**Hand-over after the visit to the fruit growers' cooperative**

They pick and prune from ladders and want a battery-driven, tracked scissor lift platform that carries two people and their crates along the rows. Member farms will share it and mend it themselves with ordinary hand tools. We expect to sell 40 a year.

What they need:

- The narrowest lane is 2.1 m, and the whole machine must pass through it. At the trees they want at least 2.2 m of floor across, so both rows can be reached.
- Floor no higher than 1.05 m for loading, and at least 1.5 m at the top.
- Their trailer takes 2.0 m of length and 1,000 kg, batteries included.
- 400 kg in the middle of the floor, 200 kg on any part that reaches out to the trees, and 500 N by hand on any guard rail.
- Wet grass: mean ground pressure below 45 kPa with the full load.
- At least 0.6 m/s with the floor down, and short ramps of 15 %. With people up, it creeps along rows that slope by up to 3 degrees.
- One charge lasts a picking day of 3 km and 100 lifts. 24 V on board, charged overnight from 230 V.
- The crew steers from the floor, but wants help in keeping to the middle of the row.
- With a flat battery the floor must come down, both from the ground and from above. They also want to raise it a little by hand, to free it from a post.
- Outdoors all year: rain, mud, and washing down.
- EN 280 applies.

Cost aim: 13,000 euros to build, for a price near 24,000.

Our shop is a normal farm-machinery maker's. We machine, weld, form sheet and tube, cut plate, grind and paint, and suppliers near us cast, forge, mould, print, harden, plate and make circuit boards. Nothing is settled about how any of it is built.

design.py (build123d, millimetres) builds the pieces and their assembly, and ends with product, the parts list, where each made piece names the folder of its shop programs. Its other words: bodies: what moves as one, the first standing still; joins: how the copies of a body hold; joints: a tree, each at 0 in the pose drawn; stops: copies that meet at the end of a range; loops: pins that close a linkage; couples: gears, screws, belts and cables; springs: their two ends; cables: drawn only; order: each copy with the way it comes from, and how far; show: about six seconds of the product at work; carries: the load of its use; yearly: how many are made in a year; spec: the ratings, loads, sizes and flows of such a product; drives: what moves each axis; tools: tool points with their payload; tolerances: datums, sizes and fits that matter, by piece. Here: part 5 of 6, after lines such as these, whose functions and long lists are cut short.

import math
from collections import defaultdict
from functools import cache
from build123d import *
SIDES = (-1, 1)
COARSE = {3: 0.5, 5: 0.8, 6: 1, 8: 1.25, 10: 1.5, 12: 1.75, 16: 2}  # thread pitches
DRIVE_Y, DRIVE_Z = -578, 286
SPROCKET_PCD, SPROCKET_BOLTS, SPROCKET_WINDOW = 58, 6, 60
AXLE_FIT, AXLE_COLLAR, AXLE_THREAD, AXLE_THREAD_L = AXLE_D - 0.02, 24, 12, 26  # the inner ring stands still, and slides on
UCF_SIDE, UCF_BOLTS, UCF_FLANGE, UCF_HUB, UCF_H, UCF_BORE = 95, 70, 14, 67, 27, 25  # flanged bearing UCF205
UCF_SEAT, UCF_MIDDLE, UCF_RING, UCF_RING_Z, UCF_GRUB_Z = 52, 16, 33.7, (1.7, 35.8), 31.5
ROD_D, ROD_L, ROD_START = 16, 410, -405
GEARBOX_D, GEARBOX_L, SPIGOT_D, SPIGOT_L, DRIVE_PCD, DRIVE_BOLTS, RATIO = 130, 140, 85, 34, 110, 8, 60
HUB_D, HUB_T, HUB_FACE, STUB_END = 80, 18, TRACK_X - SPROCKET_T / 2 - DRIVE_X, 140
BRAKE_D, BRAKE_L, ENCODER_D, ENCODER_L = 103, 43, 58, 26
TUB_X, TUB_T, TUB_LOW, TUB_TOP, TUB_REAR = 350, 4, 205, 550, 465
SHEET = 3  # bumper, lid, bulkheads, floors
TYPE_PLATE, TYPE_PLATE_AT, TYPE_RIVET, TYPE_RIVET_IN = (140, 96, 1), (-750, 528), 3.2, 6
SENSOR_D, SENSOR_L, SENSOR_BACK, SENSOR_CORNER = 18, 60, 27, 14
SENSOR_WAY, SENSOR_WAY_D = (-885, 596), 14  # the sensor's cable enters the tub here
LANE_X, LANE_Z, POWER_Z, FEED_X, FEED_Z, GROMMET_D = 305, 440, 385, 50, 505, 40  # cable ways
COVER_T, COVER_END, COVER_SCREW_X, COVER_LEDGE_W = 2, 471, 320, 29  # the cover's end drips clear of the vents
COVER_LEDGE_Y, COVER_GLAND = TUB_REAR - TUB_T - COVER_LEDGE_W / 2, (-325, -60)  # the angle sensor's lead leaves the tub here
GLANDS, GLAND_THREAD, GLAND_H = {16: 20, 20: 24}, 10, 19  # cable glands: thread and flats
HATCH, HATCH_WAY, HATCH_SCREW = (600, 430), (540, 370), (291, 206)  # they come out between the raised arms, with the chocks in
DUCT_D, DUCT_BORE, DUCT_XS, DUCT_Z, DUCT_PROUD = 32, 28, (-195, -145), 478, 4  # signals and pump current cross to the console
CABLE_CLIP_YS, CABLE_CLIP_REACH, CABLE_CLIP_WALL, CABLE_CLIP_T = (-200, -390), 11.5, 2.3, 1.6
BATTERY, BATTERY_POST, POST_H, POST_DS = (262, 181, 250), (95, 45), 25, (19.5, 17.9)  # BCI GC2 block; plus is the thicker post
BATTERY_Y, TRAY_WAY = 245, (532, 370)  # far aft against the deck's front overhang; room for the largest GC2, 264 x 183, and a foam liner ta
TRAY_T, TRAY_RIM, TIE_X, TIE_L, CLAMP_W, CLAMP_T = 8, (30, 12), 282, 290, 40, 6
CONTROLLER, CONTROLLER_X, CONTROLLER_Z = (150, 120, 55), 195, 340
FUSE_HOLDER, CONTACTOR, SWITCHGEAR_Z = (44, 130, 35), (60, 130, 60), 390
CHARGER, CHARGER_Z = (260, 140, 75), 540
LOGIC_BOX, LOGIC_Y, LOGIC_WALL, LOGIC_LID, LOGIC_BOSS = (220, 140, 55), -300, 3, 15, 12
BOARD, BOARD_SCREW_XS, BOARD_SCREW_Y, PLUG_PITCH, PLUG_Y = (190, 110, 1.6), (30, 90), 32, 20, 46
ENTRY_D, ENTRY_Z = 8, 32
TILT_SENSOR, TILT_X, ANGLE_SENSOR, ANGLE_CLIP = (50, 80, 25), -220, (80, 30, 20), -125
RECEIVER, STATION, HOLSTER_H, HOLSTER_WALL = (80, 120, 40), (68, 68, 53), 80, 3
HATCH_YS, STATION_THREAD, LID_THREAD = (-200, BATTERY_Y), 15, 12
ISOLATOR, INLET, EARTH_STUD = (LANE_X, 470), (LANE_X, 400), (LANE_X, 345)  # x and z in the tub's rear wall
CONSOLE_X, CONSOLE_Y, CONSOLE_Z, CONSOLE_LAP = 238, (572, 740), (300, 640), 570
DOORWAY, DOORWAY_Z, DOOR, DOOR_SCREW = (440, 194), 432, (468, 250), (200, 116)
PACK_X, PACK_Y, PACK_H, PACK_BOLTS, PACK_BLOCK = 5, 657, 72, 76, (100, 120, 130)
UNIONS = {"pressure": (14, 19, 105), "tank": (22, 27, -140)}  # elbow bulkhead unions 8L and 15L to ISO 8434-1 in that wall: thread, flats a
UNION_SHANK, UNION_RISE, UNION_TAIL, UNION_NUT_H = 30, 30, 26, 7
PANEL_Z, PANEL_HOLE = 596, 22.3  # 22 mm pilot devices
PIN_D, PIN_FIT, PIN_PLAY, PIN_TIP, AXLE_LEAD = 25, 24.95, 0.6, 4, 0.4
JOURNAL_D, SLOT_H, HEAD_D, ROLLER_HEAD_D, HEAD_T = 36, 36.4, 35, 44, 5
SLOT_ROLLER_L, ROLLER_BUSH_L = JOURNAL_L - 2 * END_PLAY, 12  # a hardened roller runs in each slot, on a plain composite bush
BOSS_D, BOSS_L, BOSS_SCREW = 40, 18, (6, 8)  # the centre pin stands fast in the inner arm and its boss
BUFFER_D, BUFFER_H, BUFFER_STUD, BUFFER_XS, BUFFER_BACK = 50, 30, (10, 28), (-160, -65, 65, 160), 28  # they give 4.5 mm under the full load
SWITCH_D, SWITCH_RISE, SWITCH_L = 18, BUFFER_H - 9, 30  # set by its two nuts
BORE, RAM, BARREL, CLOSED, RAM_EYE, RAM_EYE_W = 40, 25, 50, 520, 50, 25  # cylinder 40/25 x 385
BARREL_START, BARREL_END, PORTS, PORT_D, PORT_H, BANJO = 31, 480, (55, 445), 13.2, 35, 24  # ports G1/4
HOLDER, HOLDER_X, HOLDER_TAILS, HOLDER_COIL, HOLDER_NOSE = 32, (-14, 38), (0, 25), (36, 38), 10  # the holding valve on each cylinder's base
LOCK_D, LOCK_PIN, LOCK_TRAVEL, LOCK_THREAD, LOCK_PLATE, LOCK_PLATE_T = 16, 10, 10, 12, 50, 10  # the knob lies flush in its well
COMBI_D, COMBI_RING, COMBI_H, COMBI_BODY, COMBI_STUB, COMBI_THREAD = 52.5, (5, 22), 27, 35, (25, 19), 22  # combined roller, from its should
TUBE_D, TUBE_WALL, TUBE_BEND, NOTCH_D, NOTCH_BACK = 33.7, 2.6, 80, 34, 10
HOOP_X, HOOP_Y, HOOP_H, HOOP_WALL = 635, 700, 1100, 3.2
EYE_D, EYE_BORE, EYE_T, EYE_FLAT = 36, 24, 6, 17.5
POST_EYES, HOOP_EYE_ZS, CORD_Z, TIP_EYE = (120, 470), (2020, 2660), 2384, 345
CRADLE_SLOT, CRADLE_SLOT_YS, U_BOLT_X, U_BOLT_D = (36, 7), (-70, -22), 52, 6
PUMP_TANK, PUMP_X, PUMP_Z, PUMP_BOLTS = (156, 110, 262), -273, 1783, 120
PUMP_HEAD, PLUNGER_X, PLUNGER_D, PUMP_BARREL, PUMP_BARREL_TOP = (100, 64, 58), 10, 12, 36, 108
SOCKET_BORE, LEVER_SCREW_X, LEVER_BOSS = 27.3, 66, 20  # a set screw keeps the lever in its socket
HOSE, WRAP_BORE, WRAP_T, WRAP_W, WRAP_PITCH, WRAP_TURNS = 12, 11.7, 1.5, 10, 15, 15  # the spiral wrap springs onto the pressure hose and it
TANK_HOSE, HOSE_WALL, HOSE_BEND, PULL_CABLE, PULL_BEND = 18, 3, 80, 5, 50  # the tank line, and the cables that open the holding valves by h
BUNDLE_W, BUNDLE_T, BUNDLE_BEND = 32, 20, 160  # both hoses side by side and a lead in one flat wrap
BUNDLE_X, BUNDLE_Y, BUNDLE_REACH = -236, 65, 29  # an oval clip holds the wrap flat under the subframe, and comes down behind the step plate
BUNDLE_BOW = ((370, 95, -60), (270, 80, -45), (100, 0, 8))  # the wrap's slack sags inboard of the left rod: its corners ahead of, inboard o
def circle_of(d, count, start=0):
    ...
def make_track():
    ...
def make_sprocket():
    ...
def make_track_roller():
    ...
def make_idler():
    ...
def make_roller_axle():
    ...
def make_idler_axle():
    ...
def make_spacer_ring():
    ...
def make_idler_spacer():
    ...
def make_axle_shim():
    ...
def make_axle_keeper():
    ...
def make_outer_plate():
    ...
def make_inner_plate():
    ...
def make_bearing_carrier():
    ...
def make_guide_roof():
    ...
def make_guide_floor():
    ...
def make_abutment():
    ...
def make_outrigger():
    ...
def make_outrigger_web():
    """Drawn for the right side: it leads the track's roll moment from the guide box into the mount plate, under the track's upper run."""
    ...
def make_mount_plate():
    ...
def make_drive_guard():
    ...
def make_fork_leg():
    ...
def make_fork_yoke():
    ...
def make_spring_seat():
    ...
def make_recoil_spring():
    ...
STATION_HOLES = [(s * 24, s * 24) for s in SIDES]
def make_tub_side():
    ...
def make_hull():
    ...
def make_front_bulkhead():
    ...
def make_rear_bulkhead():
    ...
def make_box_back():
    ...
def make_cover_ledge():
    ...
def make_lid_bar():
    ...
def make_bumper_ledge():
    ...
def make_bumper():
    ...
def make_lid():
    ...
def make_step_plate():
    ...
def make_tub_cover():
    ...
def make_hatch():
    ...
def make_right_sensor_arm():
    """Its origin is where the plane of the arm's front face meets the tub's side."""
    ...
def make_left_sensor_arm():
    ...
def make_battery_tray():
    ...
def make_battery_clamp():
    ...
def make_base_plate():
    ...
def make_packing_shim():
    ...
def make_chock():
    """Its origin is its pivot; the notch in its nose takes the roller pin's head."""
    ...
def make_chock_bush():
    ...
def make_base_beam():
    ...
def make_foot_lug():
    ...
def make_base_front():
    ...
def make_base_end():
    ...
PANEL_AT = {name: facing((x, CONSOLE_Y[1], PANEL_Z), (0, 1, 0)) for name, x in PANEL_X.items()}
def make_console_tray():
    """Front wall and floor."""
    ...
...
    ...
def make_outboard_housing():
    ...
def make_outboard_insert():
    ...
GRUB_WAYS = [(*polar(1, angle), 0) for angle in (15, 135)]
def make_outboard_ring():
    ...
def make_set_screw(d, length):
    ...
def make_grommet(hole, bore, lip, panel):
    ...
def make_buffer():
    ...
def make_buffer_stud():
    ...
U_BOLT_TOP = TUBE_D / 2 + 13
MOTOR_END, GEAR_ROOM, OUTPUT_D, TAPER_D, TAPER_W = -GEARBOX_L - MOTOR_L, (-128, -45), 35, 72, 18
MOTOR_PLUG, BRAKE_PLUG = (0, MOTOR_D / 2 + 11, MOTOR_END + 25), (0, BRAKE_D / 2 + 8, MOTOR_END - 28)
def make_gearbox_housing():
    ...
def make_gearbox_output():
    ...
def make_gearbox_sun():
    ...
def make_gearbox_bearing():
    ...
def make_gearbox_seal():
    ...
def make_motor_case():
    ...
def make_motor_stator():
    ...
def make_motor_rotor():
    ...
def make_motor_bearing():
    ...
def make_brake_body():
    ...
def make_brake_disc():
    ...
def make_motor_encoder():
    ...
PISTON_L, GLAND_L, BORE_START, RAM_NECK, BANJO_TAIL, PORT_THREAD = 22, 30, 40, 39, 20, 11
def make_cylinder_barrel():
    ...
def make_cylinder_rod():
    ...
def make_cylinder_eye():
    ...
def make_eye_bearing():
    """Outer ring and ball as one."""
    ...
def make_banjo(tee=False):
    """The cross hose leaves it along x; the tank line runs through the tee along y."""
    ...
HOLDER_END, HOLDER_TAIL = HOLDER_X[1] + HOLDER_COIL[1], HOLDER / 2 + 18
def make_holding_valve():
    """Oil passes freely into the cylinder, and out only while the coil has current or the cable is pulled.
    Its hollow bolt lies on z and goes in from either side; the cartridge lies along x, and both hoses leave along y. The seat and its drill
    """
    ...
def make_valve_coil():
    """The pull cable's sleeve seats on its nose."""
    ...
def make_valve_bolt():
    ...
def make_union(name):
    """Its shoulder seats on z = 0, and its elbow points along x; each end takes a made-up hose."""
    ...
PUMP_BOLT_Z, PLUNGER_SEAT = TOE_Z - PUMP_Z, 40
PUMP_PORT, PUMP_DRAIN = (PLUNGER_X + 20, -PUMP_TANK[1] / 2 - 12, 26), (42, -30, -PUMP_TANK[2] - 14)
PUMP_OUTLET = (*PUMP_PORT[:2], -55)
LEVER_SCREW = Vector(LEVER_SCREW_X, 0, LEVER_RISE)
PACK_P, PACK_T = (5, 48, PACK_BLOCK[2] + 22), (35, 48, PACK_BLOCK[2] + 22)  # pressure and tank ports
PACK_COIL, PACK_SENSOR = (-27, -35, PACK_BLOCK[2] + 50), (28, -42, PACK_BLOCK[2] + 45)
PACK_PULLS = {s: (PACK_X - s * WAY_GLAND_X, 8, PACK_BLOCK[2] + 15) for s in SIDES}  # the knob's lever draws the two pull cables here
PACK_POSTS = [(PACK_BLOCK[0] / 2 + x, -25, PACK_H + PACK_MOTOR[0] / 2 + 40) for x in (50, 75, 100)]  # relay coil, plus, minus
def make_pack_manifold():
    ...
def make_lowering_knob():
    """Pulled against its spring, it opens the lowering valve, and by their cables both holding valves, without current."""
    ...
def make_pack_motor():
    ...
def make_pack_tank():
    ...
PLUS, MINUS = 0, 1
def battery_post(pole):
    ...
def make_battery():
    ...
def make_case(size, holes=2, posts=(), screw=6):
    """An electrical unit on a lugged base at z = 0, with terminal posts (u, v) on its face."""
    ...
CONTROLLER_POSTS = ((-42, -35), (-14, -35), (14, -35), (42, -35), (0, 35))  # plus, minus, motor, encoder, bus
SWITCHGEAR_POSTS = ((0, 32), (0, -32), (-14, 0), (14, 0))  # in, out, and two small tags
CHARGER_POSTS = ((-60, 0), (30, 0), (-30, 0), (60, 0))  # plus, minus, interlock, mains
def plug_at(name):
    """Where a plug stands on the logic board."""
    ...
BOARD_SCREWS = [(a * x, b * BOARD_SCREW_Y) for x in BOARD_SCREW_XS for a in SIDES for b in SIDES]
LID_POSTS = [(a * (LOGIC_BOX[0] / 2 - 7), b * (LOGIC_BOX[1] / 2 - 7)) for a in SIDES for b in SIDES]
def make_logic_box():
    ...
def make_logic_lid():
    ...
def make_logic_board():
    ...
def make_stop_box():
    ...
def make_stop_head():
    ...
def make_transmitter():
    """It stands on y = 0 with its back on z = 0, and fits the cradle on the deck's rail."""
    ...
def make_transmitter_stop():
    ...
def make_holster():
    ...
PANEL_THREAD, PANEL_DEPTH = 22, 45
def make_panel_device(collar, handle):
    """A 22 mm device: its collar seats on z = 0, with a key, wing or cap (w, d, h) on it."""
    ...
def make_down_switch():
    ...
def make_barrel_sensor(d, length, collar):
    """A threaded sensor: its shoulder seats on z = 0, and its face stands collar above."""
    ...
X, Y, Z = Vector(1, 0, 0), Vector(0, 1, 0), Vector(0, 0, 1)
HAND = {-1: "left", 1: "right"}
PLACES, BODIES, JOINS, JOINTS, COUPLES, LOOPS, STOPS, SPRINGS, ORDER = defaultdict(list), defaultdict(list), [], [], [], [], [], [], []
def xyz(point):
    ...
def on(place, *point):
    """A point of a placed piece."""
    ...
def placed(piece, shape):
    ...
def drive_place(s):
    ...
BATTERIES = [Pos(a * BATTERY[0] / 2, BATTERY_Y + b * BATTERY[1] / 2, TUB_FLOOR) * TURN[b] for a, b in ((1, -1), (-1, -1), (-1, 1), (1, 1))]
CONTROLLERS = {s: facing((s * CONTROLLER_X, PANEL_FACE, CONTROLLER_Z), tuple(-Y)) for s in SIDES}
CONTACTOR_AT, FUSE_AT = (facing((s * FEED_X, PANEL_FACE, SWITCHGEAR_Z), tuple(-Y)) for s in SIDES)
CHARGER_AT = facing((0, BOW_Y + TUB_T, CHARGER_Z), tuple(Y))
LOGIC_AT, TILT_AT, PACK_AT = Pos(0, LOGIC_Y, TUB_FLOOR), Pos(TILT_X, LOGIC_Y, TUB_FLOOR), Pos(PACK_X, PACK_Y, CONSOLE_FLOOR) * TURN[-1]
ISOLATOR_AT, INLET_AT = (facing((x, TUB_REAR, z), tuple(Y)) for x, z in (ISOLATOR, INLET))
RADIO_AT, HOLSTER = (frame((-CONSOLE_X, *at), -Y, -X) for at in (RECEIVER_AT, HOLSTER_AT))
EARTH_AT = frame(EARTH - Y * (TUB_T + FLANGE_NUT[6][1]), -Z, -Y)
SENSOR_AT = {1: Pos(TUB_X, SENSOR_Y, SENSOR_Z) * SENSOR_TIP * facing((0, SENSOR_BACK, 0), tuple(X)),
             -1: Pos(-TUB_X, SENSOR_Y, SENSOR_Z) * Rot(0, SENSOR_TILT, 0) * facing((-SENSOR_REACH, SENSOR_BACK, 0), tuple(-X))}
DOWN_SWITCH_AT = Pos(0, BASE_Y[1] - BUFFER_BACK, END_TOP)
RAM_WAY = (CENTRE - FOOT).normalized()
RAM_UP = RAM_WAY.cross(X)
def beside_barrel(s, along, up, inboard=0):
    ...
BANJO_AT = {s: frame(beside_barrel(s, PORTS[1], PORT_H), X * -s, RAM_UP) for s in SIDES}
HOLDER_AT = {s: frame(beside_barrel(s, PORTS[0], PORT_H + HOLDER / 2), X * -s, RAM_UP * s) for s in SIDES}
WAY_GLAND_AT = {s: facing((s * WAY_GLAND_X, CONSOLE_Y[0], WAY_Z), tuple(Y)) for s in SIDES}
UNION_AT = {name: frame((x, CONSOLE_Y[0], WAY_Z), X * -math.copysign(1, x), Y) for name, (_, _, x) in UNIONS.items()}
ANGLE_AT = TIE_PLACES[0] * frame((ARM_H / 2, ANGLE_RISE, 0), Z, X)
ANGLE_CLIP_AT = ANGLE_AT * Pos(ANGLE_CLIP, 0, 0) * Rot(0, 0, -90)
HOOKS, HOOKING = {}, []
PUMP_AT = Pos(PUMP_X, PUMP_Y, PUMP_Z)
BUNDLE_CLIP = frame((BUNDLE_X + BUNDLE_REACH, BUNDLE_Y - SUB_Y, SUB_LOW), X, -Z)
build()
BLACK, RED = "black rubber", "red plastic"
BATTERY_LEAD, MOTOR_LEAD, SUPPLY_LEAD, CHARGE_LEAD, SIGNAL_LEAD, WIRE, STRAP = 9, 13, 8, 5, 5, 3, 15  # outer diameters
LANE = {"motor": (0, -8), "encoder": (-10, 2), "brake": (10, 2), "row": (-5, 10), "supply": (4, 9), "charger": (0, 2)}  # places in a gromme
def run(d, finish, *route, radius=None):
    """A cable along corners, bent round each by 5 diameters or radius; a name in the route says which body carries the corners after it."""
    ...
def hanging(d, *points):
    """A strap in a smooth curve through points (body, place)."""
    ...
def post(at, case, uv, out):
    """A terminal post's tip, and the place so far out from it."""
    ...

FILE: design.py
def lane(s, name, *ys):
    return [Vector(s * (LANE_X + LANE[name][0]), y, LANE_Z + LANE[name][1]) for y in ys]


def plug(name, out):
    """From a plug of the logic board to so far outside the box."""
    u, v = plug_at(name)
    return [on(LOGIC_AT, u, v, LOGIC_BOSS + BOARD[2]), on(LOGIC_AT, u, v, ENTRY_Z), on(LOGIC_AT, u, math.copysign(LOGIC_BOX[1] / 2 + out, v), ENTRY_Z)]


def device(at, u, out, depth=PANEL_DEPTH):
    """From the back of a device in a wall, inward."""
    return [on(at, u, 0, -depth - k) for k in (0, out)]


def to_console(y, place, power=False):
    """From y in the tub's left lane, round the batteries and through a duct; place is the lead's (x, z) in its bundle."""
    (u, v), x, turn = place, DUCT_XS[power], TUB_REAR - (45 if power else 35) - place[0]
    aft = [Vector(u - LANE_X, k, (POWER_Z if power else LANE_Z) + v) for k in (y, BATTERY_Y + 40)]
    return [*aft, Vector(u - LANE_X, turn, DUCT_Z + v), Vector(x + u, turn, DUCT_Z + v), Vector(x + u, CONSOLE_Y[0] + 48, DUCT_Z + v)]


def through_gland(s, k, before, after):
    """Through way k of a triple gland, from so far before the base's end wall to so far into the console."""
    return [on(WAY_GLAND_AT[s], *GLAND_WAYS[k], z) for z in (-before, after)]


def at_height(point, z):
    return Vector(point.X, point.Y, z)


def battery_leads():
    def terminal(k, pole, way=Vector()):
        return on(BATTERIES[k], *battery_post(pole), BATTERY[2] + POST_H - 5) + way * (POST_DS[pole] / 2)

    leads = []
    for k in range(len(BATTERIES) - 1):  # each minus to the next plus
        way = (terminal(k + 1, PLUS) - terminal(k, MINUS)).normalized()
        leads.append(run(BATTERY_LEAD, BLACK, terminal(k, MINUS, way), terminal(k + 1, PLUS, -way)))
    fuse_in, fuse_out = (post(FUSE_AT, FUSE_HOLDER, uv, 60) for uv in SWITCHGEAR_POSTS[:2])
    main_in, main_out = (post(CONTACTOR_AT, CONTACTOR, uv, 60) for uv in SWITCHGEAR_POSTS[:2])
    plus = {s: post(CONTROLLERS[s], CONTROLLER, CONTROLLER_POSTS[0], 55) for s in SIDES}
    minus = {s: post(CONTROLLERS[s], CONTROLLER, CONTROLLER_POSTS[1], 85) for s in SIDES}
    start, end, isolator = terminal(0, PLUS, -X), terminal(3, MINUS, X), [device(ISOLATOR_AT, u, 80) for u in (-5, 5)]
    for colour, source, u, tip in zip((RED, BLACK), (main_out, minus[-1]), (-5.5, 5.5), PACK_POSTS[1:]):
        way, top = to_console(source[1].Y, (u, 0), True), on(PACK_AT, *tip)
        leads.append(run(BATTERY_LEAD, colour, *source, *way, at_height(way[-1], top.Z + 90), top + Z * 90, top))
    return leads + [
        run(BATTERY_LEAD, RED, start, (FEED_X, start.Y, FEED_Z), at_height(fuse_in[1], FEED_Z), *fuse_in[::-1]),
        run(BATTERY_LEAD, RED, *fuse_out, *main_in[::-1]),
        *[run(BATTERY_LEAD, RED, *main_out, *plus[s][::-1]) for s in SIDES],
        run(BATTERY_LEAD, BLACK, end, (isolator[0][0].X, end.Y, ISOLATOR[1]), isolator[0][0]),
        run(BATTERY_LEAD, BLACK, *isolator[1], *[(LANE_X + 5, y, POWER_Z) for y in (BATTERY_Y - 60, minus[1][1].Y)], *minus[1][::-1]),
        run(BATTERY_LEAD, BLACK, *minus[1], *minus[-1][::-1])]

def drive_leads(s):
    side, at = HAND[s], drive_place(s)
    motor, encoder = post(CONTROLLERS[s], CONTROLLER, CONTROLLER_POSTS[2], 125), post(CONTROLLERS[s], CONTROLLER, CONTROLLER_POSTS[3], 35)
    motor_plug, brake_plug, tail = on(at, *MOTOR_PLUG), on(at, *BRAKE_PLUG), on(at, 0, 0, MOTOR_END - BRAKE_L - ENCODER_L)
    brake, row, sensor = plug(f"{side} brake", 55), plug(f"{side} row", 35), on(SENSOR_AT[s], 0, 0, -SENSOR_L)
    rise = {name: at_height(lane(s, name, lead[2].Y)[0], lead[2].Z) for name, lead in (("brake", brake), ("row", row))}
    return [
        run(MOTOR_LEAD, "orange plastic", *motor, *lane(s, "motor", motor[1].Y, DRIVE_Y), at_height(motor_plug, LANE_Z + LANE["motor"][1]), motor_plug),
        run(SIGNAL_LEAD, BLACK, *encoder, *lane(s, "encoder", encoder[1].Y, DRIVE_Y - 60), (s * 50, DRIVE_Y - 60, LANE_Z), tail - X * (s * 41), tail),
        run(SIGNAL_LEAD, BLACK, *brake, rise["brake"], *lane(s, "brake", brake[2].Y, DRIVE_Y - 35), brake_plug + Vector(0, -35, 96), brake_plug + Z * 40, brake_plug),
        run(SIGNAL_LEAD, BLACK, *row, rise["row"] - X * (s * 14), *lane(s, "row", row[2].Y, DRIVE_Y - 120), (s * LANE_X, *SENSOR_WAY), (s * (TUB_X + 22), *SENSOR_WAY), on(SENSOR_AT[s], 0, 0, -SENSOR_L - 22), sensor)]


def control_leads():
    fuse_tag, charge_tag = (post(FUSE_AT, FUSE_HOLDER, uv, 120) for uv in SWITCHGEAR_POSTS[2:])
    coil = [post(CONTACTOR_AT, CONTACTOR, uv, 120) for uv in SWITCHGEAR_POSTS[2:]]
    minus, earth = post(CONTROLLERS[1], CONTROLLER, CONTROLLER_POSTS[1], 30), [on(EARTH_AT, RING_TERMINAL_L + k, 0, 2) for k in (0, 30)]
    bus = {s: post(CONTROLLERS[s], CONTROLLER, CONTROLLER_POSTS[4], 45) for s in SIDES}
    charge, charge_back, interlock, mains = (post(CHARGER_AT, CHARGER, uv, 70) for uv in CHARGER_POSTS)
    tilt, drive_bus, interlock_plug = post(TILT_AT, TILT_SENSOR, (0, 0), 40), plug("drive bus", 20), plug("charger", 85)
    supply, contactor = ([[p + X * (1.5 * e) for p in plug(name, 35)] for e in SIDES] for name in ("supply", "contactor"))
    feed, back = (to_console(y, (u, 0)) for y, u in ((fuse_tag[1].Y, -2), (LOGIC_Y + 60, 2)))
    key, stop, pack_minus = PANEL_AT["key"], PANEL_AT["stop"], on(PACK_AT, *PACK_POSTS[2])
    relay_in, relay_out, radio_plus, radio_minus = (device(RADIO_AT, u, out, 0) for u, out in ((-8, 18), (-4.5, 26), (4.5, 26), (8, 20)))
    leads = [
        run(WIRE, RED, *fuse_tag, *feed, at_height(feed[-1], PANEL_Z), *device(key, -6, 25)[::-1]),
        run(WIRE, RED, *device(key, -3, 15), *device(stop, 4, 60, 0)[::-1]),
        run(WIRE, RED, *device(stop, -4, 60, 0), *radio_plus[::-1]),  # the receiver's own supply, ahead of its relay
        run(WIRE, BLACK, pack_minus, pack_minus + Vector(-25, 0, 50), *radio_minus[::-1]),
        run(WIRE, RED, *device(stop, -8, 50, 0), *relay_in[::-1]),
        run(WIRE, RED, *relay_out, *device(key, 3, 35)[::-1]),
        run(WIRE, RED, *supply[0], at_height(supply[0][2], LANE_Z), *back, at_height(back[-1], PANEL_Z), *device(key, 6, 45)[::-1]),
        run(WIRE, BLACK, *supply[1], at_height(supply[1][2], minus[1].Z), *minus[::-1]),
        *[run(WIRE, colour, *start, at_height(start[2], tag[1].Z), *tag[::-1]) for colour, start, tag in zip((RED, BLACK), contactor, coil)],
        run(SIGNAL_LEAD, BLACK, *drive_bus, at_height(drive_bus[2], bus[1][1].Z), *bus[1][::-1]),
        run(SIGNAL_LEAD, BLACK, *bus[1], *bus[-1][::-1]),
        run(CHARGE_LEAD, RED, *charge, *lane(-1, "supply", DRIVE_Y - 130, charge_tag[1].Y - 50), charge_tag[1] - Y * 50, charge_tag[0]),
        run(CHARGE_LEAD, BLACK, *charge_back, *lane(1, "charger", DRIVE_Y - 90, minus[1].Y - 20), minus[1] - Y * 20, minus[0]),
        run(WIRE, "green and yellow plastic", *earth, earth[1] - Y * 55, *device(INLET_AT, 5, 22)[::-1]),
        run(SIGNAL_LEAD - 1, BLACK, *interlock, *lane(-1, "charger", DRIVE_Y - 90, interlock_plug[2].Y), (-LANE_X, *tuple(interlock_plug[2])[1:]), *interlock_plug[::-1]),
        run(SUPPLY_LEAD, BLACK, *mains, *lane(1, "supply", DRIVE_Y - 130, BATTERY_Y - 60), *device(INLET_AT, 0, 90)[::-1]),
        run(SIGNAL_LEAD, BLACK, *plug("tilt", 20), (TILT_X, plug("tilt", 20)[2].Y, tilt[1].Z), *tilt[::-1])]
    switch = on(DOWN_SWITCH_AT, 0, 0, -SWITCH_L)
    ends = {"down": [switch, *through_gland(1, 1, BUFFER_BACK + 14, 58)], "lift switch": device(PANEL_AT["lift"], 0, 30), "key": device(key, 0, 30),
            "alarm": device(PANEL_AT["alarm"], 0, 25), "radio": [RADIO_AT.position]}
    ends |= {name: [on(PACK_AT, *p), on(PACK_AT, *p) + Z * 60] for name, p in (("pressure", PACK_SENSOR), ("valve", PACK_COIL), ("pump", PACK_POSTS[0]))}
    for (name, end), place in zip(ends.items(), circle_of(DUCT_BORE - 9, len(ends))):
        start = plug(name, 25)
        way = to_console(start[2].Y, place)
        leads.append(run(SIGNAL_LEAD, BLACK, *start, at_height(start[2], way[0].Z), *way, at_height(way[-1], end[-1].Z), *end[::-1]))
    ring = CABLE_CLIP_WALL + SIGNAL_LEAD / 2
    angle, gland = plug("angle", 70), Vector(*COVER_GLAND, TUB_TOP)
    sensor = [on(ANGLE_AT, u, 0, 13) for u in (-24, -55)] + [on(ANGLE_CLIP_AT, -CABLE_CLIP_REACH, y, ring) for y in (30, -35)]
    first, last = (Vector(-COVER_SCREW_X - CABLE_CLIP_REACH, y, TUB_TOP + COVER_T + ring) for y in (CABLE_CLIP_YS[0] + 45, CABLE_CLIP_YS[-1] - 50))
    return leads + [run(SIGNAL_LEAD, BLACK, *angle, at_height(angle[2], TUB_TOP - 65), gland - Z * 65, gland + Z * 55, gland + Vector(0, -50, 55), first, last, last + Vector(85, 0, 8), "inner arms", *sensor[::-1])]


def lift_lines():
    """Each hose is made up with swivel nuts, and ends on a fitting at both ends."""
    def hose(d, *route):
        return run(d, BLACK, *route, radius=HOSE_BEND)

    def valve_tail(s, k, out):
        return [on(HOLDER_AT[s], HOLDER_TAILS[k], HOLDER_TAIL + more, 0) for more in (0, out)]

    def head_tail(s, way, out):
        return [on(BANJO_AT[s], 0, 0, BANJO / 2) + way * (BANJO_TAIL + more) for more in (0, out)]

    def union_tail(name, out):
        return [on(UNION_AT[name], 0, 0, -UNION_SHANK - more) for more in (out, 0)]

    def from_pack(name, port):
        start, end = on(PACK_AT, *port), on(UNION_AT[name], UNION_TAIL, 0, UNION_RISE)
        return [start, Vector(start.X, (start.Y + end.Y) / 2, end.Z), end]

    def bundled(d, u, v, above, below, radius=None):
        """Along the corners above, through the clip under the subframe, u and v off its middle, and from the left cylinder's head along the corners below.

        Nothing holds it between clip and head: it hangs in a bow that is still slack at the top of the stroke, and folds inboard, away from the arms, as the deck sinks.
        """
        ring = on(BUNDLE_CLIP, u - BUNDLE_REACH, 0, CABLE_CLIP_WALL + BUNDLE_T / 2 + v)
        slack = [head_tail(-1, RAM_WAY, ahead)[1] + X * (inboard + v) + RAM_UP * (up + HOSE / 2 - u) for ahead, inboard, up in BUNDLE_BOW]
        upper, lower = (run(d, BLACK, *route, radius=radius) for route in (["deck", *above, ring - Y * (BUNDLE_Y + HOSE_BEND), ring + Y * 10], ["left barrel", *slack, *below]))
        return upper | {"through": upper["through"] + lower["through"]}

    def past_tee(inboard):
        return [beside_barrel(-1, PORTS[1] + more, PORT_H + BANJO + 16, inboard) for more in (20, -50)]

    elbow, drain, switch = on(PUMP_AT, *PUMP_OUTLET), on(PUMP_AT, *PUMP_DRAIN), on(PUMP_AT, -6 - PUMP_HEAD[0] / 2, 20, 11)
    bow, down = RAM_UP * 18 + RAM_WAY * 12, switch - X * 30
    base_line = [beside_barrel(s, 205, PORT_H + 6, HOLDER_TAILS[s < 0]) for s in SIDES]
    lines = [
        hose(HOSE, *from_pack("pressure", PACK_P)),
        hose(HOSE, "right barrel", *valve_tail(1, 1, 125), "chassis", *union_tail("pressure", 150)),
        hose(HOSE, "left barrel", *valve_tail(-1, 1, 15), base_line[0], "right barrel", base_line[1], *valve_tail(1, 0, 15)[::-1]),
        bundled(HOSE, -TANK_HOSE / 2, 0, [elbow, at_height(elbow, drain.Z - 30)], [*past_tee(0), *valve_tail(-1, 0, 70)[::-1]], HOSE_BEND),
        bundled(TANK_HOSE, HOSE / 2, 0, [drain, drain - Z * 55], head_tail(-1, RAM_WAY, 40)[::-1], HOSE_BEND),
        hose(HOSE, "left barrel", *head_tail(-1, X, 20), head_tail(-1, X, 110)[1] + bow, "right barrel", head_tail(1, -X, 110)[1] + bow, *head_tail(1, -X, 20)[::-1]),
        hose(TANK_HOSE, "left barrel", *head_tail(-1, -RAM_WAY, 50), "chassis", *union_tail("tank", 200)),
        hose(TANK_HOSE, *from_pack("tank", PACK_T)),
        *[bundled(BUNDLE_T, u, 0, [(BUNDLE_X + u, drain.Y + 20, drain.Z - 60)], [head_tail(-1, RAM_WAY, 40)[1] + RAM_UP * (HOSE / 2 - u)], BUNDLE_BEND)
          for u in (s * (BUNDLE_W - BUNDLE_T) / 2 for s in SIDES)],
        bundled(SIGNAL_LEAD, -4, 7, [switch, down, at_height(down, drain.Z - 25)],
                [*past_tee(9), beside_barrel(-1, PORTS[1] - 90, PORT_H + 12, 30),
                 "chassis", union_tail("tank", 200)[0] + X * 14, *through_gland(-1, 1, 130, 45), *device(PANEL_AT["key"], 0, 22)[::-1]])]
    for s in SIDES:
        barrel, pull, coil = f"{HAND[s]} barrel", on(PACK_AT, *PACK_PULLS[s]), on(PACK_AT, *PACK_COIL)
        nose, lead = ([on(HOLDER_AT[s], HOLDER_END + out + more, v, 0) for more in (0, 60)] for out, v in ((HOLDER_NOSE, 0), (0, 12)))
        lines += [run(PULL_CABLE, BLACK, barrel, *nose, "chassis", *through_gland(s, 2 * (s > 0), 85, pull.Y - CONSOLE_Y[0]), pull, radius=PULL_BEND),
                  run(SIGNAL_LEAD, BLACK, barrel, *lead, "chassis", *through_gland(s, 2 * (s < 0), 100, 88), coil + Z * 40, coil)]
    return lines


def straps():
    def end(name):
        body, at = HOOKS[name]
        return body, at.position

    lines = []
    for e in SIDES:
        for s in SIDES:
            for name, sag in (("low", 95), ("high", 18)):
                a, b = end((name, s, e, "hoop")), end((name, s, e))
                lines.append(hanging(STRAP, a, *[(body, a[1] + (b[1] - a[1]) * f - Z * (4 * f * (1 - f) * sag)) for body, f in ((a[0], 0.2), (a[0], 0.5), (b[0], 0.8))], b))
        guides = [Vector(s * HOOP_X, e * (HOOP_Y - TUBE_D / 2 - EYE_FLAT), CORD_Z) for s in SIDES]
        lines.append(run(STRAP, "black fabric", *end(("cord", -1, e)), "deck", guides[0] - X * 30, guides[1] + X * 30, *end(("cord", 1, e))))
    return lines


# ================================================================ the product
PAINT, YELLOW, GREY, ZINC, BRIGHT = "#27343f paint", "#f2cf1d paint", "#8e9ba0 paint", "zinc steel", "bright steel"
PLATE, BENDING, WEAR, STAINLESS, TREAD = "structural steel S355", "mild steel S235", "wear steel 450 HB", "stainless steel 304", "aluminium 5052-H32"
MADE = {
    (PLATE, PAINT): (
        "Tub side", "Box back", "Cover ledge", "Lid bar", "Bumper ledge", "Battery tray", "Inner plate", "Guide floor", "Guide roof", "Abutment", "Outrigger", "Outrigger web", "Mount plate",
        "Drive guard", "Base beam", "Foot lug", "Inner arm", "Outer arm", "Lower tie", "Upper tie", "Subframe web", "Subframe strip", "Deck shoe",
        "Inner bracket", "Outer bracket", "Deck rail", "Centre stop", "End block", "Stop block", "Cross bearer", "Floor bearer", "Seam bearer", "Lock plate", "Wing beam", "Wing tie",
        "Left hand tail block", "Right hand tail block", "Arm boss", "Edge tie", "Left hand upright", "Right hand upright", "Post foot", "Eye", "Hoop seat", "Toe bar", "Hoop", "Rail post", "Top rail", "Rung"),
    (BENDING, PAINT): ("Hull", "Front bulkhead", "Rear bulkhead", "Bumper", "Tub cover", "Hatch", "Base front", "Base end", "Subframe beam",
                       "Console tray", "Console hood", "Console cheek", "Radio cheek", "Console door"),
    (WEAR, PAINT): ("Base plate", "Subframe plate", "Hoop foot"),
    (BENDING, YELLOW): ("Lid",),
    (PLATE, GREY): ("Outer plate", "Bearing carrier"),
    (PLATE, ZINC): ("Axle keeper", "Fork leg", "Fork yoke", "Battery clamp", "Bracket strap", "Spacer ring", "Idler spacer", "Spring seat", "Pin spacer", "Pump lever",
                    "Axle shim", "Packing shim", "Block shim", "Post shim", "Chock", "Chock bush"),
    ("steel C45", "black paint"): ("Track roller", "Idler"),
    ("steel C45", ZINC): ("Roller axle", "Idler axle"),
    ("alloy steel 42CrMo4", ZINC): ("Roller pin", "Centre pin", "Foot pin", "Pivot axle"),
    ("stainless steel 420", "stainless steel"): ("Slot roller",),
    (WEAR, "black paint"): ("Sprocket",),
    ("spring steel", "black paint"): ("Recoil spring",),
    (STAINLESS, "stainless steel"): ("Left sensor arm", "Right sensor arm", "Cradle", "Lock strip", "Stanchion"),
    (TREAD, "aluminium"): ("Step plate", "Deck floor", "Wing floor"),
    ("FR4", "green"): ("Logic board",),
}


def thread(d, start, end, male=False, pitch=None):
    return {"male": male, "d": d, "pitch": pitch or COARSE[d], "from": xyz(start), "to": xyz(end)}


def unit(name, **parts):
    """The parts of a bought unit: piece=(material, finish, grams, threads...)."""
    return {piece.replace("_", " "): {"bought": name, "material": material, "finish": finish, "grams": grams} | ({"threads": threads} if threads else {})
            for piece, (material, finish, grams, *threads) in parts.items()}


def fasteners():
    parts = {}
    for name in PLACES:
        kind, _, size = name.partition(",")[0].rpartition(" M")
        if not size[:1].isdigit():
            continue
        d, length = (*map(int, size.split("x")), None)[:2]
        if kind == "Flange bolt":
            grams = round(0.0062 * d * d * (length + 2.1 * d), 1)
            parts |= unit(f"serrated hex flange bolt M{d} x {length}, class 8.8, zinc plated, DIN 6921", **{name: ("steel, class 8.8", ZINC, grams, thread(d, (0, 0, -1), (0, 0, -length), True))})
        elif kind == "Flange nut":
            parts |= unit(f"serrated flange nut M{d}, class 8, zinc plated, DIN 6923", **{name: ("steel, class 8", ZINC, round(0.013 * d**3, 1), thread(d, (0, 0, 0), (0, 0, d)))})
        elif kind == "Panel nut":
            flats, height, pitch = PANEL_NUTS[d]
            parts |= unit(f"thin panel nut M{d}x{pitch}, hexagon {flats}, {height} thick, brass", **{name: ("brass", "nickel", {16: 2.8, 18: 8.3, 20: 4.7, 22: 6.4}[d], thread(d, (0, 0, 0), (0, 0, height), pitch=pitch))})
        elif kind == "Union nut":
            parts |= unit(f"lock nut M{d}x1.5 for a bulkhead union, ISO 8434-1, zinc steel", **{name: ("steel", ZINC, {14: 9, 22: 15}[d], thread(d, (0, 0, 0), (0, 0, UNION_NUT_H), pitch=1.5))})
        elif kind == "Large washer":
            parts |= unit(f"large or penny washer ISO7093 M{d}, {WASHER[d][0]} x {WASHER[d][1]}, zinc steel", **{name: ("steel", ZINC, {6: 2.8, 10: 12, 12: 22}[d])})
        else:
            parts[name] = {"bought": f"{ {'Cap screw': 'ISO4762', 'Button screw': 'ISO7380', 'Set screw': 'ISO4026', 'Nut': 'ISO4032', 'Clinch nut': 'CLINCH'}[kind]} M{size}"}
    return parts


def panel_thread(d, length):
    return thread(d, (0, 0, 0), (0, 0, -length), True, PANEL_NUTS[d][2])


STEEL, PLASTIC, BLACK_PAINT, COMPOSITE = "steel", "black plastic", "black paint", "mild steel strip with sintered bronze and PTFE lining"
PORT_STUD = thread(PORT_D, (0, 0, 0), (0, 0, -PORT_THREAD), True, 1.337)
BOUGHT = fasteners() | {
    "Tension rod": {"bought": f"ROD M{ROD_D}x{ROD_L}"}, "Battery tie rod": {"bought": f"ROD M8x{TIE_L}"},
    **{name: {"bought": "BEARING 6204"} for name in ("Wheel bearing outer ring", "Wheel bearing inner ring")},
    **{name: {"bought": "dome head blind rivet 6.4 x 16 for 6 to 10 mm, ISO 15977", "material": "aluminium", "finish": "aluminium", "grams": 3.2, "set": True} for name in ("Floor rivet", "Strip rivet")},
    "Plate rivet": {"bought": "dome head blind rivet 3.2 x 10 for 4 to 6 mm, ISO 15977", "material": "aluminium", "finish": "aluminium", "grams": 0.3, "set": True},
    **unit("blank rating plate 140 x 96 x 1, anodised aluminium", Type_plate=("aluminium", BLACK_PAINT, 36)),
    **unit("crimp ring terminal M6, blue, 1.5-2.5 mm2", Earth_terminal=("copper, tinned", "tin", 1.15)),
    **unit("cable gland M16x1.5 for 4.5 to 10 mm, long thread, IP68, EN 62444", Cable_gland=("brass", "nickel", 30, panel_thread(16, GLAND_THREAD))),
    **unit("cable gland M20x1.5 with an insert for three 5 mm leads, long thread, IP68, EN 62444", Triple_gland=("brass", "nickel", 44, panel_thread(20, GLAND_THREAD))),
    **unit("elbow bulkhead union 8L, M14x1.5, 31.5 MPa, ISO 8434-1", Pressure_union=(STEEL, ZINC, 85, thread(14, (0, 0, 0), (0, 0, -UNION_SHANK), True, 1.5))),
    **unit("elbow bulkhead union 15L, M22x1.5, ISO 8434-1", Tank_union=(STEEL, ZINC, 190, thread(22, (0, 0, 0), (0, 0, -UNION_SHANK), True, 1.5))),
    **unit("rigid conduit 32 x 2, PVC, cut to length", Cable_duct=("PVC", "grey plastic", 32)),
    **unit("self-adhesive foam tape 10 x 6, closed-cell EPDM, 1.9 m", Hatch_seal=("foam", BLACK, 15)),
    **unit("self-adhesive foam tape 10 x 6, closed-cell EPDM, 1.3 m", Door_seal=("foam", BLACK, 10)),
    **unit("self-adhesive foam tape 8 x 6, closed-cell EPDM, 1.8 m", Tray_liner=("foam", BLACK, 12)),
    **unit("self-adhesive foam pad 36 x 22 x 6, closed-cell EPDM", Cradle_pad=("foam", BLACK, 0.7)),
    "Hose wrap": {"bought": "spiral hose wrap for 12 mm, HDPE, cut to length", "material": "HDPE", "finish": PLASTIC, "grams": 9, "flexible": True},
    **unit("oval P-clip 32 x 20 mm for two hoses, band 20 wide, rubber-lined steel, M8", Bundle_clip=("zinc steel", ZINC, 28)),
    **unit("shim rings DIN 988 25 x 35, a pack of 3 mm", Shim_ring=(STEEL, BRIGHT, 11)),
    **unit("shim rings DIN 988 36 x 45, a pack of 3 mm", Journal_shim=(STEEL, BRIGHT, 13)),
    **unit("combined roller 52.5 with side roller, sealed, C0 32 kN, stub 25 tapped M12",
           Wing_roller_body=("bearing steel 100Cr6", BRIGHT, 215, thread(AXLE_THREAD, (0, 0, -COMBI_STUB[1]), (0, 0, COMBI_THREAD - COMBI_STUB[1]))),
           Wing_roller_ring=("bearing steel 100Cr6", BRIGHT, 155), Side_roller=("bearing steel 100Cr6", BRIGHT, 13)),
    **unit("P-clip 5 mm, band 15 wide, rubber-lined steel, M6", Cable_clip=("zinc steel", ZINC, 6)),
    **unit("rubber track 200 x 72 x 39 with steel cords and links", Rubber_track=("rubber", BLACK, 32000)),
    **unit("wheel drive: planetary gearbox 60:1, 500 N m peak, with brushless motor 24 V 1 kW 2500 rpm IP65, spring brake 8 N m 24 V and encoder",
           Gearbox_housing=("cast iron", BLACK_PAINT, 8500, *[thread(10, (*p, 0), (*p, -22)) for p in circle_of(DRIVE_PCD, DRIVE_BOLTS)]),
           Gearbox_output=(STEEL, BRIGHT, 5600, *[thread(10, (*p, HUB_FACE), (*p, HUB_FACE - HUB_T)) for p in circle_of(SPROCKET_PCD, SPROCKET_BOLTS)]),
           Gearbox_sun=(STEEL, BRIGHT, 170), Gearbox_bearing=(STEEL, BRIGHT, 330), Gearbox_seal=("rubber NBR", BLACK, 35), Motor_case=("aluminium", BLACK_PAINT, 1450),
           Motor_stator=("electrical steel and copper", "copper", 3900), Motor_rotor=(STEEL, BRIGHT, 2200), Motor_bearing=(STEEL, BRIGHT, 45),
           Motor_brake=(STEEL, ZINC, 1450), Brake_disc=("aluminium", "grey", 110), Motor_encoder=("aluminium", PLASTIC, 150)),
    **unit("four-bolt flange bearing, size 205, for a 25 mm shaft", Outboard_bearing_housing=("cast iron", GREY, 640),
           Outboard_bearing_insert=("bearing steel 100Cr6 with rubber seals", BRIGHT, 105),
           Outboard_bearing_ring=("bearing steel 100Cr6", BRIGHT, 86, *[thread(6, *[Vector(way) * (d / 2) + Z * UCF_GRUB_Z for d in (UCF_RING, UCF_BORE)]) for way in GRUB_WAYS])),
    **unit("flanged composite bush 25 x 28 x 16.5, flange 35", Pivot_bush=(COMPOSITE, "tin-plated steel", 19.35)),
    **unit("plain composite bush 25 x 28 x 12", Roller_bush=(COMPOSITE, "tin-plated steel", 11.5)),
    **unit("two-turn spiral retaining ring for a 25 mm shaft", Retaining_ring=("stainless spring steel", "stainless steel", 2.3)),
    **unit("short index plunger M16x1.5, pin 10, travel 10, with rest position", Wing_lock_body=(STEEL, ZINC, 22, thread(LOCK_D, (0, 0, -1), (0, 0, -LOCK_THREAD), True, 1.5)), Wing_lock_pin=(STEEL, "black", 30)),
    **unit("snap hook DIN 5299 C 50 x 5, zinc steel, 100 kg", Snap_hook=("mild steel", ZINC, 13.3), Snap_hook_gate=("mild steel", ZINC, 3.7)),
    **unit("U-bolt M6 for tube 33.7, zinc plated, DIN 3570", **{"U-bolt": (STEEL, ZINC, 28, *[thread(U_BOLT_D, (0, s * U_BOLT_R, U_BOLT_TOP), (0, s * U_BOLT_R, 5), True) for s in SIDES])}),
    **unit("rubber end plug for tube 33.7 x 2.6", Tube_plug=("rubber EPDM", BLACK, 11)),
    **unit("rubber grommet 40 x 32 for a 3 mm panel", Grommet=("rubber EPDM", BLACK, 6)),
    **unit("rubber grommet 40 x 31 for a 4 mm panel", Duct_grommet=("rubber EPDM", BLACK, 7)),
    **unit("rubber grommet 14 x 6 for a 4 mm panel", Sensor_grommet=("rubber EPDM", BLACK, 2)),
    **unit("rubber bump stop 50 x 30 with one stud M10", Buffer=("rubber CR", BLACK, 70), Buffer_stud=(STEEL, ZINC, 50, thread(BUFFER_STUD[0], (0, 0, 0), (0, 0, -BUFFER_STUD[1]), True))),
    **unit("rubber grip for tube 26.9", Lever_grip=("rubber EPDM", BLACK, 40)),
    **unit("double-acting hydraulic cylinder 40/25 x 385, 20 MPa, with bushed foot eye and spherical rod end 25, ports G1/4, and flow control 2.5 L/min in its base",
           Cylinder_barrel=(STEEL, YELLOW, 3500, *[thread(PORT_D, (0, -PORT_H, z), (0, 12 - PORT_H, z), pitch=1.337) for z in PORTS]), Cylinder_rod=(STEEL, "chrome", 1850),
           Cylinder_eye=(STEEL, YELLOW, 360), Eye_bearing=("bearing steel 100Cr6 with PTFE lining", BRIGHT, 115), Foot_bush=(COMPOSITE, "tin-plated steel", 24)),
    **unit("holding valve: normally closed solenoid seat valve 24 V 8 W, 25 MPa, IP67, with release by pull cable, on a hollow bolt G1/4",
           Holding_valve=(STEEL, ZINC, 380), Valve_coil=("copper in PA6", PLASTIC, 170), Valve_bolt=(STEEL, ZINC, 52, PORT_STUD)),
    **unit("banjo fitting G1/4", Port_banjo=(STEEL, ZINC, 105, PORT_STUD)),
    **unit("banjo fitting G1/4 with a through run of 12 mm bore", Tee_banjo=(STEEL, ZINC, 115, PORT_STUD)),
    **unit("hydraulic hand pump 3 cm3, relief 19 MPa, with self-closing release valve and its switch, on a 3 L tank with breather and bottom port",
           Pump_tank=(STEEL, PAINT, 5200, *[thread(10, (s * PUMP_BOLTS / 2, PUMP_TANK[1] / 2, PUMP_BOLT_Z), (s * PUMP_BOLTS / 2, PUMP_TANK[1] / 2 - 15, PUMP_BOLT_Z)) for s in SIDES]),
           Pump_head=("cast iron", BLACK_PAINT, 2200), Pump_link=(STEEL, ZINC, 250), Pump_elbow=(STEEL, ZINC, 110), Release_lever=(STEEL, ZINC, 90),
           Pump_rocker=(STEEL, ZINC, 560, thread(6, LEVER_SCREW + Y * LEVER_BOSS, LEVER_SCREW + Y * (SOCKET_BORE / 2))), Pump_plunger=(STEEL, "chrome", 140)),
    **unit("hydraulic power pack 24 V 1.5 kW, 2.1 cm3, relief 19 MPa, IP54, with check valve, lowering valve with pull knob and lever for two cables, pressure sensor, starter relay and closed 4 L tank",
           Power_pack_manifold=("aluminium", "aluminium", 4600, *[thread(10, (s * PACK_BOLTS / 2, 0, 0), (s * PACK_BOLTS / 2, 0, 20)) for s in SIDES]),
           Power_pack_motor=(STEEL, BLACK_PAINT, 7600), Power_pack_tank=(STEEL, BLACK_PAINT, 2300), Lowering_knob=("PA6", RED, 22)),
    **unit("lead-acid traction battery 6 V 225 Ah, GC2", Battery=("PP", "dark red plastic", 28000)),
    **unit("brushless motor controller 24 V 120 A with RS-485, IP65", Traction_controller=("aluminium", BLACK_PAINT, 1200)),
    **unit("fuse holder with 150 A main fuse and two branch fuses 10 A and 40 A", Main_fuse=("PBT-GF30", PLASTIC, 190)),
    **unit("contactor 24 V 200 A with coil diode", Main_contactor=("PBT-GF30", PLASTIC, 650)),
    **unit("battery charger 230 V to 24 V 25 A, IP66, with mains fuse and interlock contact", Charger=("aluminium", BLACK_PAINT, 2900)),
    **unit("emergency stop button in a box with rear fixing, 2 NC, 24 V 6 A, IP65", Stop_station=("ABS", "yellow plastic", 125, *[thread(5, (*p, 0), (*p, STATION_THREAD)) for p in STATION_HOLES]), Stop_button=("PA6", RED, 14)),
    **unit("key switch 22 mm, ground-off-deck, 24 V 6 A, IP65", Key_switch=("zinc", "chrome", 75, panel_thread(PANEL_THREAD, 16))),
    **unit("selector switch 22 mm, up-off-down with spring return, 24 V 6 A, IP65", Lift_switch=("PA6", PLASTIC, 45, panel_thread(PANEL_THREAD, 16))),
    **unit("battery isolator switch 24 V 250 A with key", Battery_isolator=("PA6", RED, 160, panel_thread(PANEL_THREAD, 16))),
    **unit("sealed panel inlet 230 V 10 A, 2 poles and earth, with cap", Mains_inlet=("PA6", "blue plastic", 40, panel_thread(PANEL_THREAD, 16))),
    **unit("radio remote receiver 24 V with RS-485 and two-channel stop relay, IP67", Radio_receiver=("ASA", PLASTIC, 280)),
    **unit("radio remote transmitter with joystick, lift rocker and emergency stop, IP65", Radio_transmitter=("PC-ABS", "yellow plastic", 440), Transmitter_stop=("PA6", RED, 12)),
    **unit("wall holster for the transmitter", Holster=("PA6", PLASTIC, 110)),
    **unit("sounder with flashing light 22 mm, 24 V 0.1 A, 100 dB, IP65", Alarm=("PC", "orange plastic", 60, panel_thread(PANEL_THREAD, 16))),
    **unit("two-axis tilt sensor 24 V, 0 to 5 V", Tilt_sensor=("PBT-GF30", PLASTIC, 110)),
    **unit("inclination encoder 24 V, 0 to 5 V, IP67", Angle_sensor=("aluminium", BLACK_PAINT, 70)),
    **unit("ultrasonic distance sensor M18, 24 V, 0 to 5 V, IP67", Row_sensor=("stainless steel", "stainless steel", 70, panel_thread(SENSOR_D, SENSOR_L))),
    **unit("inductive proximity switch M18, 24 V, 12 mm", Down_switch=("brass", "nickel", 70, thread(SWITCH_D, (0, 0, SWITCH_RISE - 8), (0, 0, -SWITCH_L), True, PANEL_NUTS[SWITCH_D][2]))),
    **unit("enclosure 220 x 140 x 70, IP65, with membrane entries and vent",
           Logic_box=("ABS", "grey plastic", 340, *[thread(3, (*p, z), (*p, z - depth)) for points, z, depth in ((BOARD_SCREWS, LOGIC_BOSS, 8), (LID_POSTS, LOGIC_BOX[2], LID_THREAD)) for p in points]),
           Logic_box_lid=("ABS", "grey plastic", 130)),
}

if __name__ == "__main__":
    assembly = Compound(children=[
        *placed("Hull", make_hull()),  # Hull
        *placed("Cover ledge", make_cover_ledge()),  # Cover ledge
        *placed("Tub side", make_tub_side()),  # Tub side
        *placed("Front bulkhead", make_front_bulkhead()),  # Front bulkhead
        *placed("Rear bulkhead", make_rear_bulkhead()),  # Rear bulkhead
        *placed("Clinch nut M6", make_clinch_nut(6)),  # Clinch nut M6
        *placed("Battery tray", make_battery_tray()),  # Battery tray
        *placed("Box back", make_box_back()),  # Box back
        *placed("Lid bar", make_lid_bar()),  # Lid bar
        *placed("Bumper ledge", make_bumper_ledge()),  # Bumper ledge
        *placed("Inner plate", make_inner_plate()),  # Inner plate
        *placed("Outer plate", make_outer_plate()),  # Outer plate
        *placed("Guide floor", make_guide_floor()),  # Guide floor
        *placed("Guide roof", make_guide_roof()),  # Guide roof
        *placed("Abutment", make_abutment()),  # Abutment
        *placed("Outrigger", make_outrigger()),  # Outrigger
        *placed("Outrigger web", make_outrigger_web()),  # Outrigger web
        *placed("Mount plate", make_mount_plate()),  # Mount plate
        *placed("Drive guard", make_drive_guard()),  # Drive guard
        *placed("Track roller", make_track_roller()),  # Track roller
        *placed("Roller axle", make_roller_axle()),  # Roller axle
        *placed("Wheel bearing outer ring", make_bearing_outer()),  # Wheel bearing outer ring
        *placed("Wheel bearing inner ring", make_bearing_inner()),  # Wheel bearing inner ring
        *placed("Spacer ring", make_spacer_ring()),  # Spacer ring
        *placed("Axle shim", make_axle_shim()),  # Axle shim

        *placed("Axle keeper", make_axle_keeper()),  # Axle keeper
        *placed("Flange bolt M12x30", make_flange_bolt(12, 30)),  # Flange bolt M12x30
        *placed("Flange bolt M6x10", make_flange_bolt(6, 10)),  # Flange bolt M6x10
        *placed("Fork yoke", make_fork_yoke()),  # Fork yoke
        *placed("Fork leg", make_fork_leg()),  # Fork leg
        *placed("Idler", make_idler()),  # Idler
        *placed("Idler axle", make_idler_axle()),  # Idler axle
        *placed("Idler spacer", make_idler_spacer()),  # Idler spacer
        *placed("Spring seat", make_spring_seat()),  # Spring seat
        *placed("Recoil spring", make_recoil_spring()),  # Recoil spring
        *placed("Nut M16, thread lock", make_plain_nut(16, *NUT_M16)),  # Nut M16, thread lock
        *placed("Tension rod", make_threaded_rod(ROD_D, ROD_L)),  # Tension rod
        *placed("Nut M16", make_plain_nut(16, *NUT_M16)),  # Nut M16
        *placed("Sprocket", make_sprocket()),  # Sprocket
        *placed("Gearbox housing", make_gearbox_housing()),  # Gearbox housing
        *placed("Motor case", make_motor_case()),  # Motor case
        *placed("Motor stator", make_motor_stator()),  # Motor stator
        *placed("Motor brake", make_brake_body()),  # Motor brake
        *placed("Motor encoder", make_motor_encoder()),  # Motor encoder
        *placed("Gearbox bearing", make_gearbox_bearing()),  # Gearbox bearing
        *placed("Gearbox seal", make_gearbox_seal()),  # Gearbox seal
        *placed("Motor bearing", make_motor_bearing()),  # Motor bearing
        *placed("Gearbox output", make_gearbox_output()),  # Gearbox output
        *placed("Gearbox sun", make_gearbox_sun()),  # Gearbox sun
        *placed("Motor rotor", make_motor_rotor()),  # Motor rotor
        *placed("Brake disc", make_brake_disc()),  # Brake disc
        *placed("Cap screw M10x25, thread lock", make_cap_screw(10, 25)),  # Cap screw M10x25, thread lock
        *placed("Cap screw M10x35, thread lock", make_cap_screw(10, 35)),  # Cap screw M10x35, thread lock
        *placed("Outboard bearing insert", make_outboard_insert()),  # Outboard bearing insert
        *placed("Outboard bearing ring", make_outboard_ring()),  # Outboard bearing ring
        *placed("Bearing carrier", make_bearing_carrier()),  # Bearing carrier
        *placed("Outboard bearing housing", make_outboard_housing()),  # Outboard bearing housing
        *placed("Flange bolt M10x35", make_flange_bolt(10, 35)),  # Flange bolt M10x35
        *placed("Flange nut M10", make_flange_nut(10)),  # Flange nut M10
        *placed("Set screw M6x5, thread lock", make_set_screw(6, 5)),  # Set screw M6x5, thread lock
        *placed("Rubber track", make_track()),  # Rubber track
        *placed("Flange nut M12", make_flange_nut(12)),  # Flange nut M12
        *placed("Flange bolt M12x20", make_flange_bolt(12, 20)),  # Flange bolt M12x20
        *placed("Grommet", make_grommet(GROMMET_D, 32, 44, SHEET)),  # Grommet
        *placed("Duct grommet", make_grommet(GROMMET_D, DUCT_D - 1, 44, TUB_T)),  # Duct grommet
        *placed("Cable duct", make_cable_duct()),  # Cable duct
        *placed("Cable gland", make_cable_gland(16, SIGNAL_LEAD)),  # Cable gland
        *placed("Triple gland", make_cable_gland(20, SIGNAL_LEAD, GLAND_WAYS)),  # Triple gland
        *placed("Pressure union", make_union("pressure")),  # Pressure union
        *placed("Tank union", make_union("tank")),  # Tank union
        *placed("Union nut M14", make_plain_nut(*UNIONS["pressure"][:2], UNION_NUT_H)),  # Union nut M14
        *placed("Union nut M22", make_plain_nut(*UNIONS["tank"][:2], UNION_NUT_H)),  # Union nut M22
        *placed("Panel nut M20", make_plain_nut(20, *PANEL_NUTS[20][:2])),  # Panel nut M20
        *placed("Panel nut M16", make_plain_nut(16, *PANEL_NUTS[16][:2])),  # Panel nut M16
        *placed("Traction controller", make_case(CONTROLLER, 4, CONTROLLER_POSTS)),  # Traction controller
        *placed("Main fuse", make_case(FUSE_HOLDER, 2, SWITCHGEAR_POSTS)),  # Main fuse
        *placed("Main contactor", make_case(CONTACTOR, 2, SWITCHGEAR_POSTS)),  # Main contactor
        *placed("Button screw M6x12, nylon patch", make_button_screw(6, 12)),  # Button screw M6x12, nylon patch
        *placed("Charger", make_case(CHARGER, 4, CHARGER_POSTS)),  # Charger
        *placed("Stop station", make_stop_box()),  # Stop station
        *placed("Stop button", make_stop_head()),  # Stop button
        *placed("Button screw M5x16, nylon patch", make_button_screw(5, 16)),  # Button screw M5x16, nylon patch
        *placed("Key switch", make_panel_device(30, (22, 3, 24))),  # Key switch
        *placed("Lift switch", make_panel_device(30, (6, 28, 16))),  # Lift switch
        *placed("Alarm", make_panel_device(46, (40, 40, 26))),  # Alarm
        *placed("Battery isolator", make_panel_device(40, (46, 10, 30))),  # Battery isolator
        *placed("Mains inlet", make_panel_device(36, (30, 30, 14))),  # Mains inlet
        *placed("Panel nut M22", make_plain_nut(22, *PANEL_NUTS[22][:2])),  # Panel nut M22
        *placed("Radio receiver", make_case(RECEIVER)),  # Radio receiver
        *placed("Radio transmitter", make_transmitter()),  # Radio transmitter
        *placed("Transmitter stop", make_transmitter_stop()),  # Transmitter stop
        *placed("Holster", make_holster()),  # Holster
        *placed("Flange bolt M6x20", make_flange_bolt(6, 20)),  # Flange bolt M6x20
        *placed("Flange nut M6", make_flange_nut(6)),  # Flange nut M6
        *placed("Earth terminal", make_ring_terminal()),  # Earth terminal
        *placed("Power pack manifold", make_pack_manifold()),  # Power pack manifold
        *placed("Power pack motor", make_pack_motor()),  # Power pack motor
        *placed("Power pack tank", make_pack_tank()),  # Power pack tank
        *placed("Lowering knob", make_lowering_knob()),  # Lowering knob
        *placed("Flange bolt M10x20", make_flange_bolt(10, 20)),  # Flange bolt M10x20
        *placed("Logic box", make_logic_box()),  # Logic box
        *placed("Logic board", make_logic_board()),  # Logic board
        *placed("Cap screw M3x8", make_cap_screw(3, 8)),  # Cap screw M3x8
        *placed("Logic box lid", make_logic_lid()),  # Logic box lid
        *placed("Cap screw M3x25", make_cap_screw(3, 25)),  # Cap screw M3x25
        *placed("Tilt sensor", make_case(TILT_SENSOR, 2, ((0, 0),))),  # Tilt sensor
        *placed("Battery", make_battery()),  # Battery
        *placed("Tray liner", make_tray_liner()),  # Tray liner
        *placed("Battery tie rod", make_threaded_rod(8, TIE_L)),  # Battery tie rod
        *placed("Flange nut M8", make_flange_nut(8)),  # Flange nut M8
        *placed("Battery clamp", make_battery_clamp()),  # Battery clamp
        *placed("Sensor grommet", make_grommet(SENSOR_WAY_D, 6, 16, TUB_T)),  # Sensor grommet
        *placed("Left sensor arm", make_left_sensor_arm()),  # Left sensor arm
        *placed("Row sensor", make_barrel_sensor(SENSOR_D, SENSOR_L, 4)),  # Row sensor
        *placed("Panel nut M18", make_plain_nut(18, *PANEL_NUTS[18][:2])),  # Panel nut M18
        *placed("Right sensor arm", make_right_sensor_arm()),  # Right sensor arm
        *placed("Bumper", make_bumper()),  # Bumper
        *placed("Flange bolt M8x16", make_flange_bolt(8, 16)),  # Flange bolt M8x16
        *placed("Type plate", make_type_plate()),  # Type plate
        *placed("Plate rivet", make_blind_rivet(TYPE_PLATE[2] + TUB_T, TYPE_RIVET)),  # Plate rivet
        *placed("Large washer M6", make_washer(6)),  # Large washer M6
        *placed("Button screw M6x16, nylon patch", make_button_screw(6, 16)),  # Button screw M6x16, nylon patch
        *placed("Lid", make_lid()),  # Lid
        *placed("Step plate", make_step_plate()),  # Step plate
        *placed("Tub cover", make_tub_cover()),  # Tub cover
        *placed("Cable clip", make_cable_clip()),  # Cable clip
        *placed("Base beam", make_base_beam()),  # Base beam
        *placed("Base plate", make_base_plate()),  # Base plate
        *placed("Foot lug", make_foot_lug()),  # Foot lug
        *placed("Base front", make_base_front()),  # Base front
        *placed("Base end", make_base_end()),  # Base end
        *placed("Console tray", make_console_tray()),  # Console tray
        *placed("Console hood", make_console_hood()),  # Console hood
        *placed("Console cheek", make_console_cheek()),  # Console cheek
        *placed("Radio cheek", make_radio_cheek()),  # Radio cheek
        *placed("Console door", make_console_door()),  # Console door
        *placed("Door seal", make_foam_seal(DOORWAY)),  # Door seal
        *placed("Packing shim", make_packing_shim()),  # Packing shim
        *placed("Chock", make_chock()),  # Chock
        *placed("Chock bush", make_chock_bush()),  # Chock bush
        *placed("Flange bolt M10x16", make_flange_bolt(10, 16)),  # Flange bolt M10x16
        *placed("Cap screw M6x8, thread lock", make_cap_screw(6, 8)),  # Cap screw M6x8, thread lock
        *placed("Buffer", make_buffer()),  # Buffer
        *placed("Buffer stud", make_buffer_stud()),  # Buffer stud
        *placed("Down switch", make_down_switch()),  # Down switch
        *placed("Hatch", make_hatch()),  # Hatch
        *placed("Hatch seal", make_foam_seal(HATCH_WAY)),  # Hatch seal
        *placed("Button screw M6x8, nylon patch", make_button_screw(6, 8)),  # Button screw M6x8, nylon patch
        *placed("Lower tie", make_lower_tie()),  # Lower tie
        *placed("Upper tie", make_upper_tie()),  # Upper tie
        *placed("Inner arm", make_inner_arm()),  # Inner arm
        *placed("Pivot bush", make_pivot_bush()),  # Pivot bush
        *placed("Angle sensor", make_case(ANGLE_SENSOR, screw=5)),  # Angle sensor
        *placed("Button screw M5x10, nylon patch", make_button_screw(5, 10)),  # Button screw M5x10, nylon patch
        *placed("Pivot axle", make_pivot_axle()),  # Pivot axle
        *placed("Shim ring", make_shim_ring(PIN_D, 35)),  # Shim ring
        *placed("Journal shim", make_shim_ring(JOURNAL_D, 45)),  # Journal shim
        *placed("Outer arm", make_outer_arm()),  # Outer arm
        *placed("Cylinder barrel", make_cylinder_barrel()),  # Cylinder barrel
        *placed("Cylinder rod", make_cylinder_rod()),  # Cylinder rod
        *placed("Cylinder eye", make_cylinder_eye()),  # Cylinder eye
        *placed("Eye bearing", make_eye_bearing()),  # Eye bearing
        *placed("Foot bush", make_plain_bush(RAM_EYE_W)),  # Foot bush
        *placed("Holding valve", make_holding_valve()),  # Holding valve
        *placed("Valve coil", make_valve_coil()),  # Valve coil
        *placed("Valve bolt", make_valve_bolt()),  # Valve bolt
        *placed("Port banjo", make_banjo()),  # Port banjo
        *placed("Tee banjo", make_banjo(True)),  # Tee banjo
        *placed("Large washer M12", make_washer(12)),  # Large washer M12
        *placed("Flange bolt M12x25", make_flange_bolt(12, 25)),  # Flange bolt M12x25
        *placed("Foot pin", make_foot_pin()),  # Foot pin
        *placed("Retaining ring", make_retaining_ring()),  # Retaining ring
        *placed("Pin spacer", make_pin_spacer()),  # Pin spacer
        *placed("Centre pin", make_centre_pin()),  # Centre pin
        *placed("Arm boss", make_arm_boss()),  # Arm boss
        *placed("Set screw M6x8, thread lock", make_set_screw(*BOSS_SCREW)),  # Set screw M6x8, thread lock
        *placed("Roller pin", make_roller_pin()),  # Roller pin
        *placed("Slot roller", make_slot_roller()),  # Slot roller
        *placed("Roller bush", make_plain_bush(ROLLER_BUSH_L)),  # Roller bush
        *placed("Subframe plate", make_subframe_plate()),  # Subframe plate
        *placed("Subframe beam", make_subframe_beam()),  # Subframe beam
        *placed("Subframe web", make_subframe_web()),  # Subframe web
        *placed("Subframe strip", make_subframe_strip()),  # Subframe strip
        *placed("Deck rail", make_deck_rail()),  # Deck rail
        *placed("Centre stop", make_centre_stop()),  # Centre stop
        *placed("Inner bracket", make_inner_bracket()),  # Inner bracket
        *placed("Outer bracket", make_outer_bracket()),  # Outer bracket
        *placed("Deck shoe", make_deck_shoe()),  # Deck shoe
        *placed("Cross bearer", make_cross_bearer()),  # Cross bearer
        *placed("Stanchion", make_stanchion()),  # Stanchion
        *placed("Hoop seat", make_hoop_seat()),  # Hoop seat
        *placed("Floor bearer", make_floor_bearer()),  # Floor bearer
        *placed("Lock plate", make_lock_plate()),  # Lock plate
        *placed("Seam bearer", make_seam_bearer()),  # Seam bearer
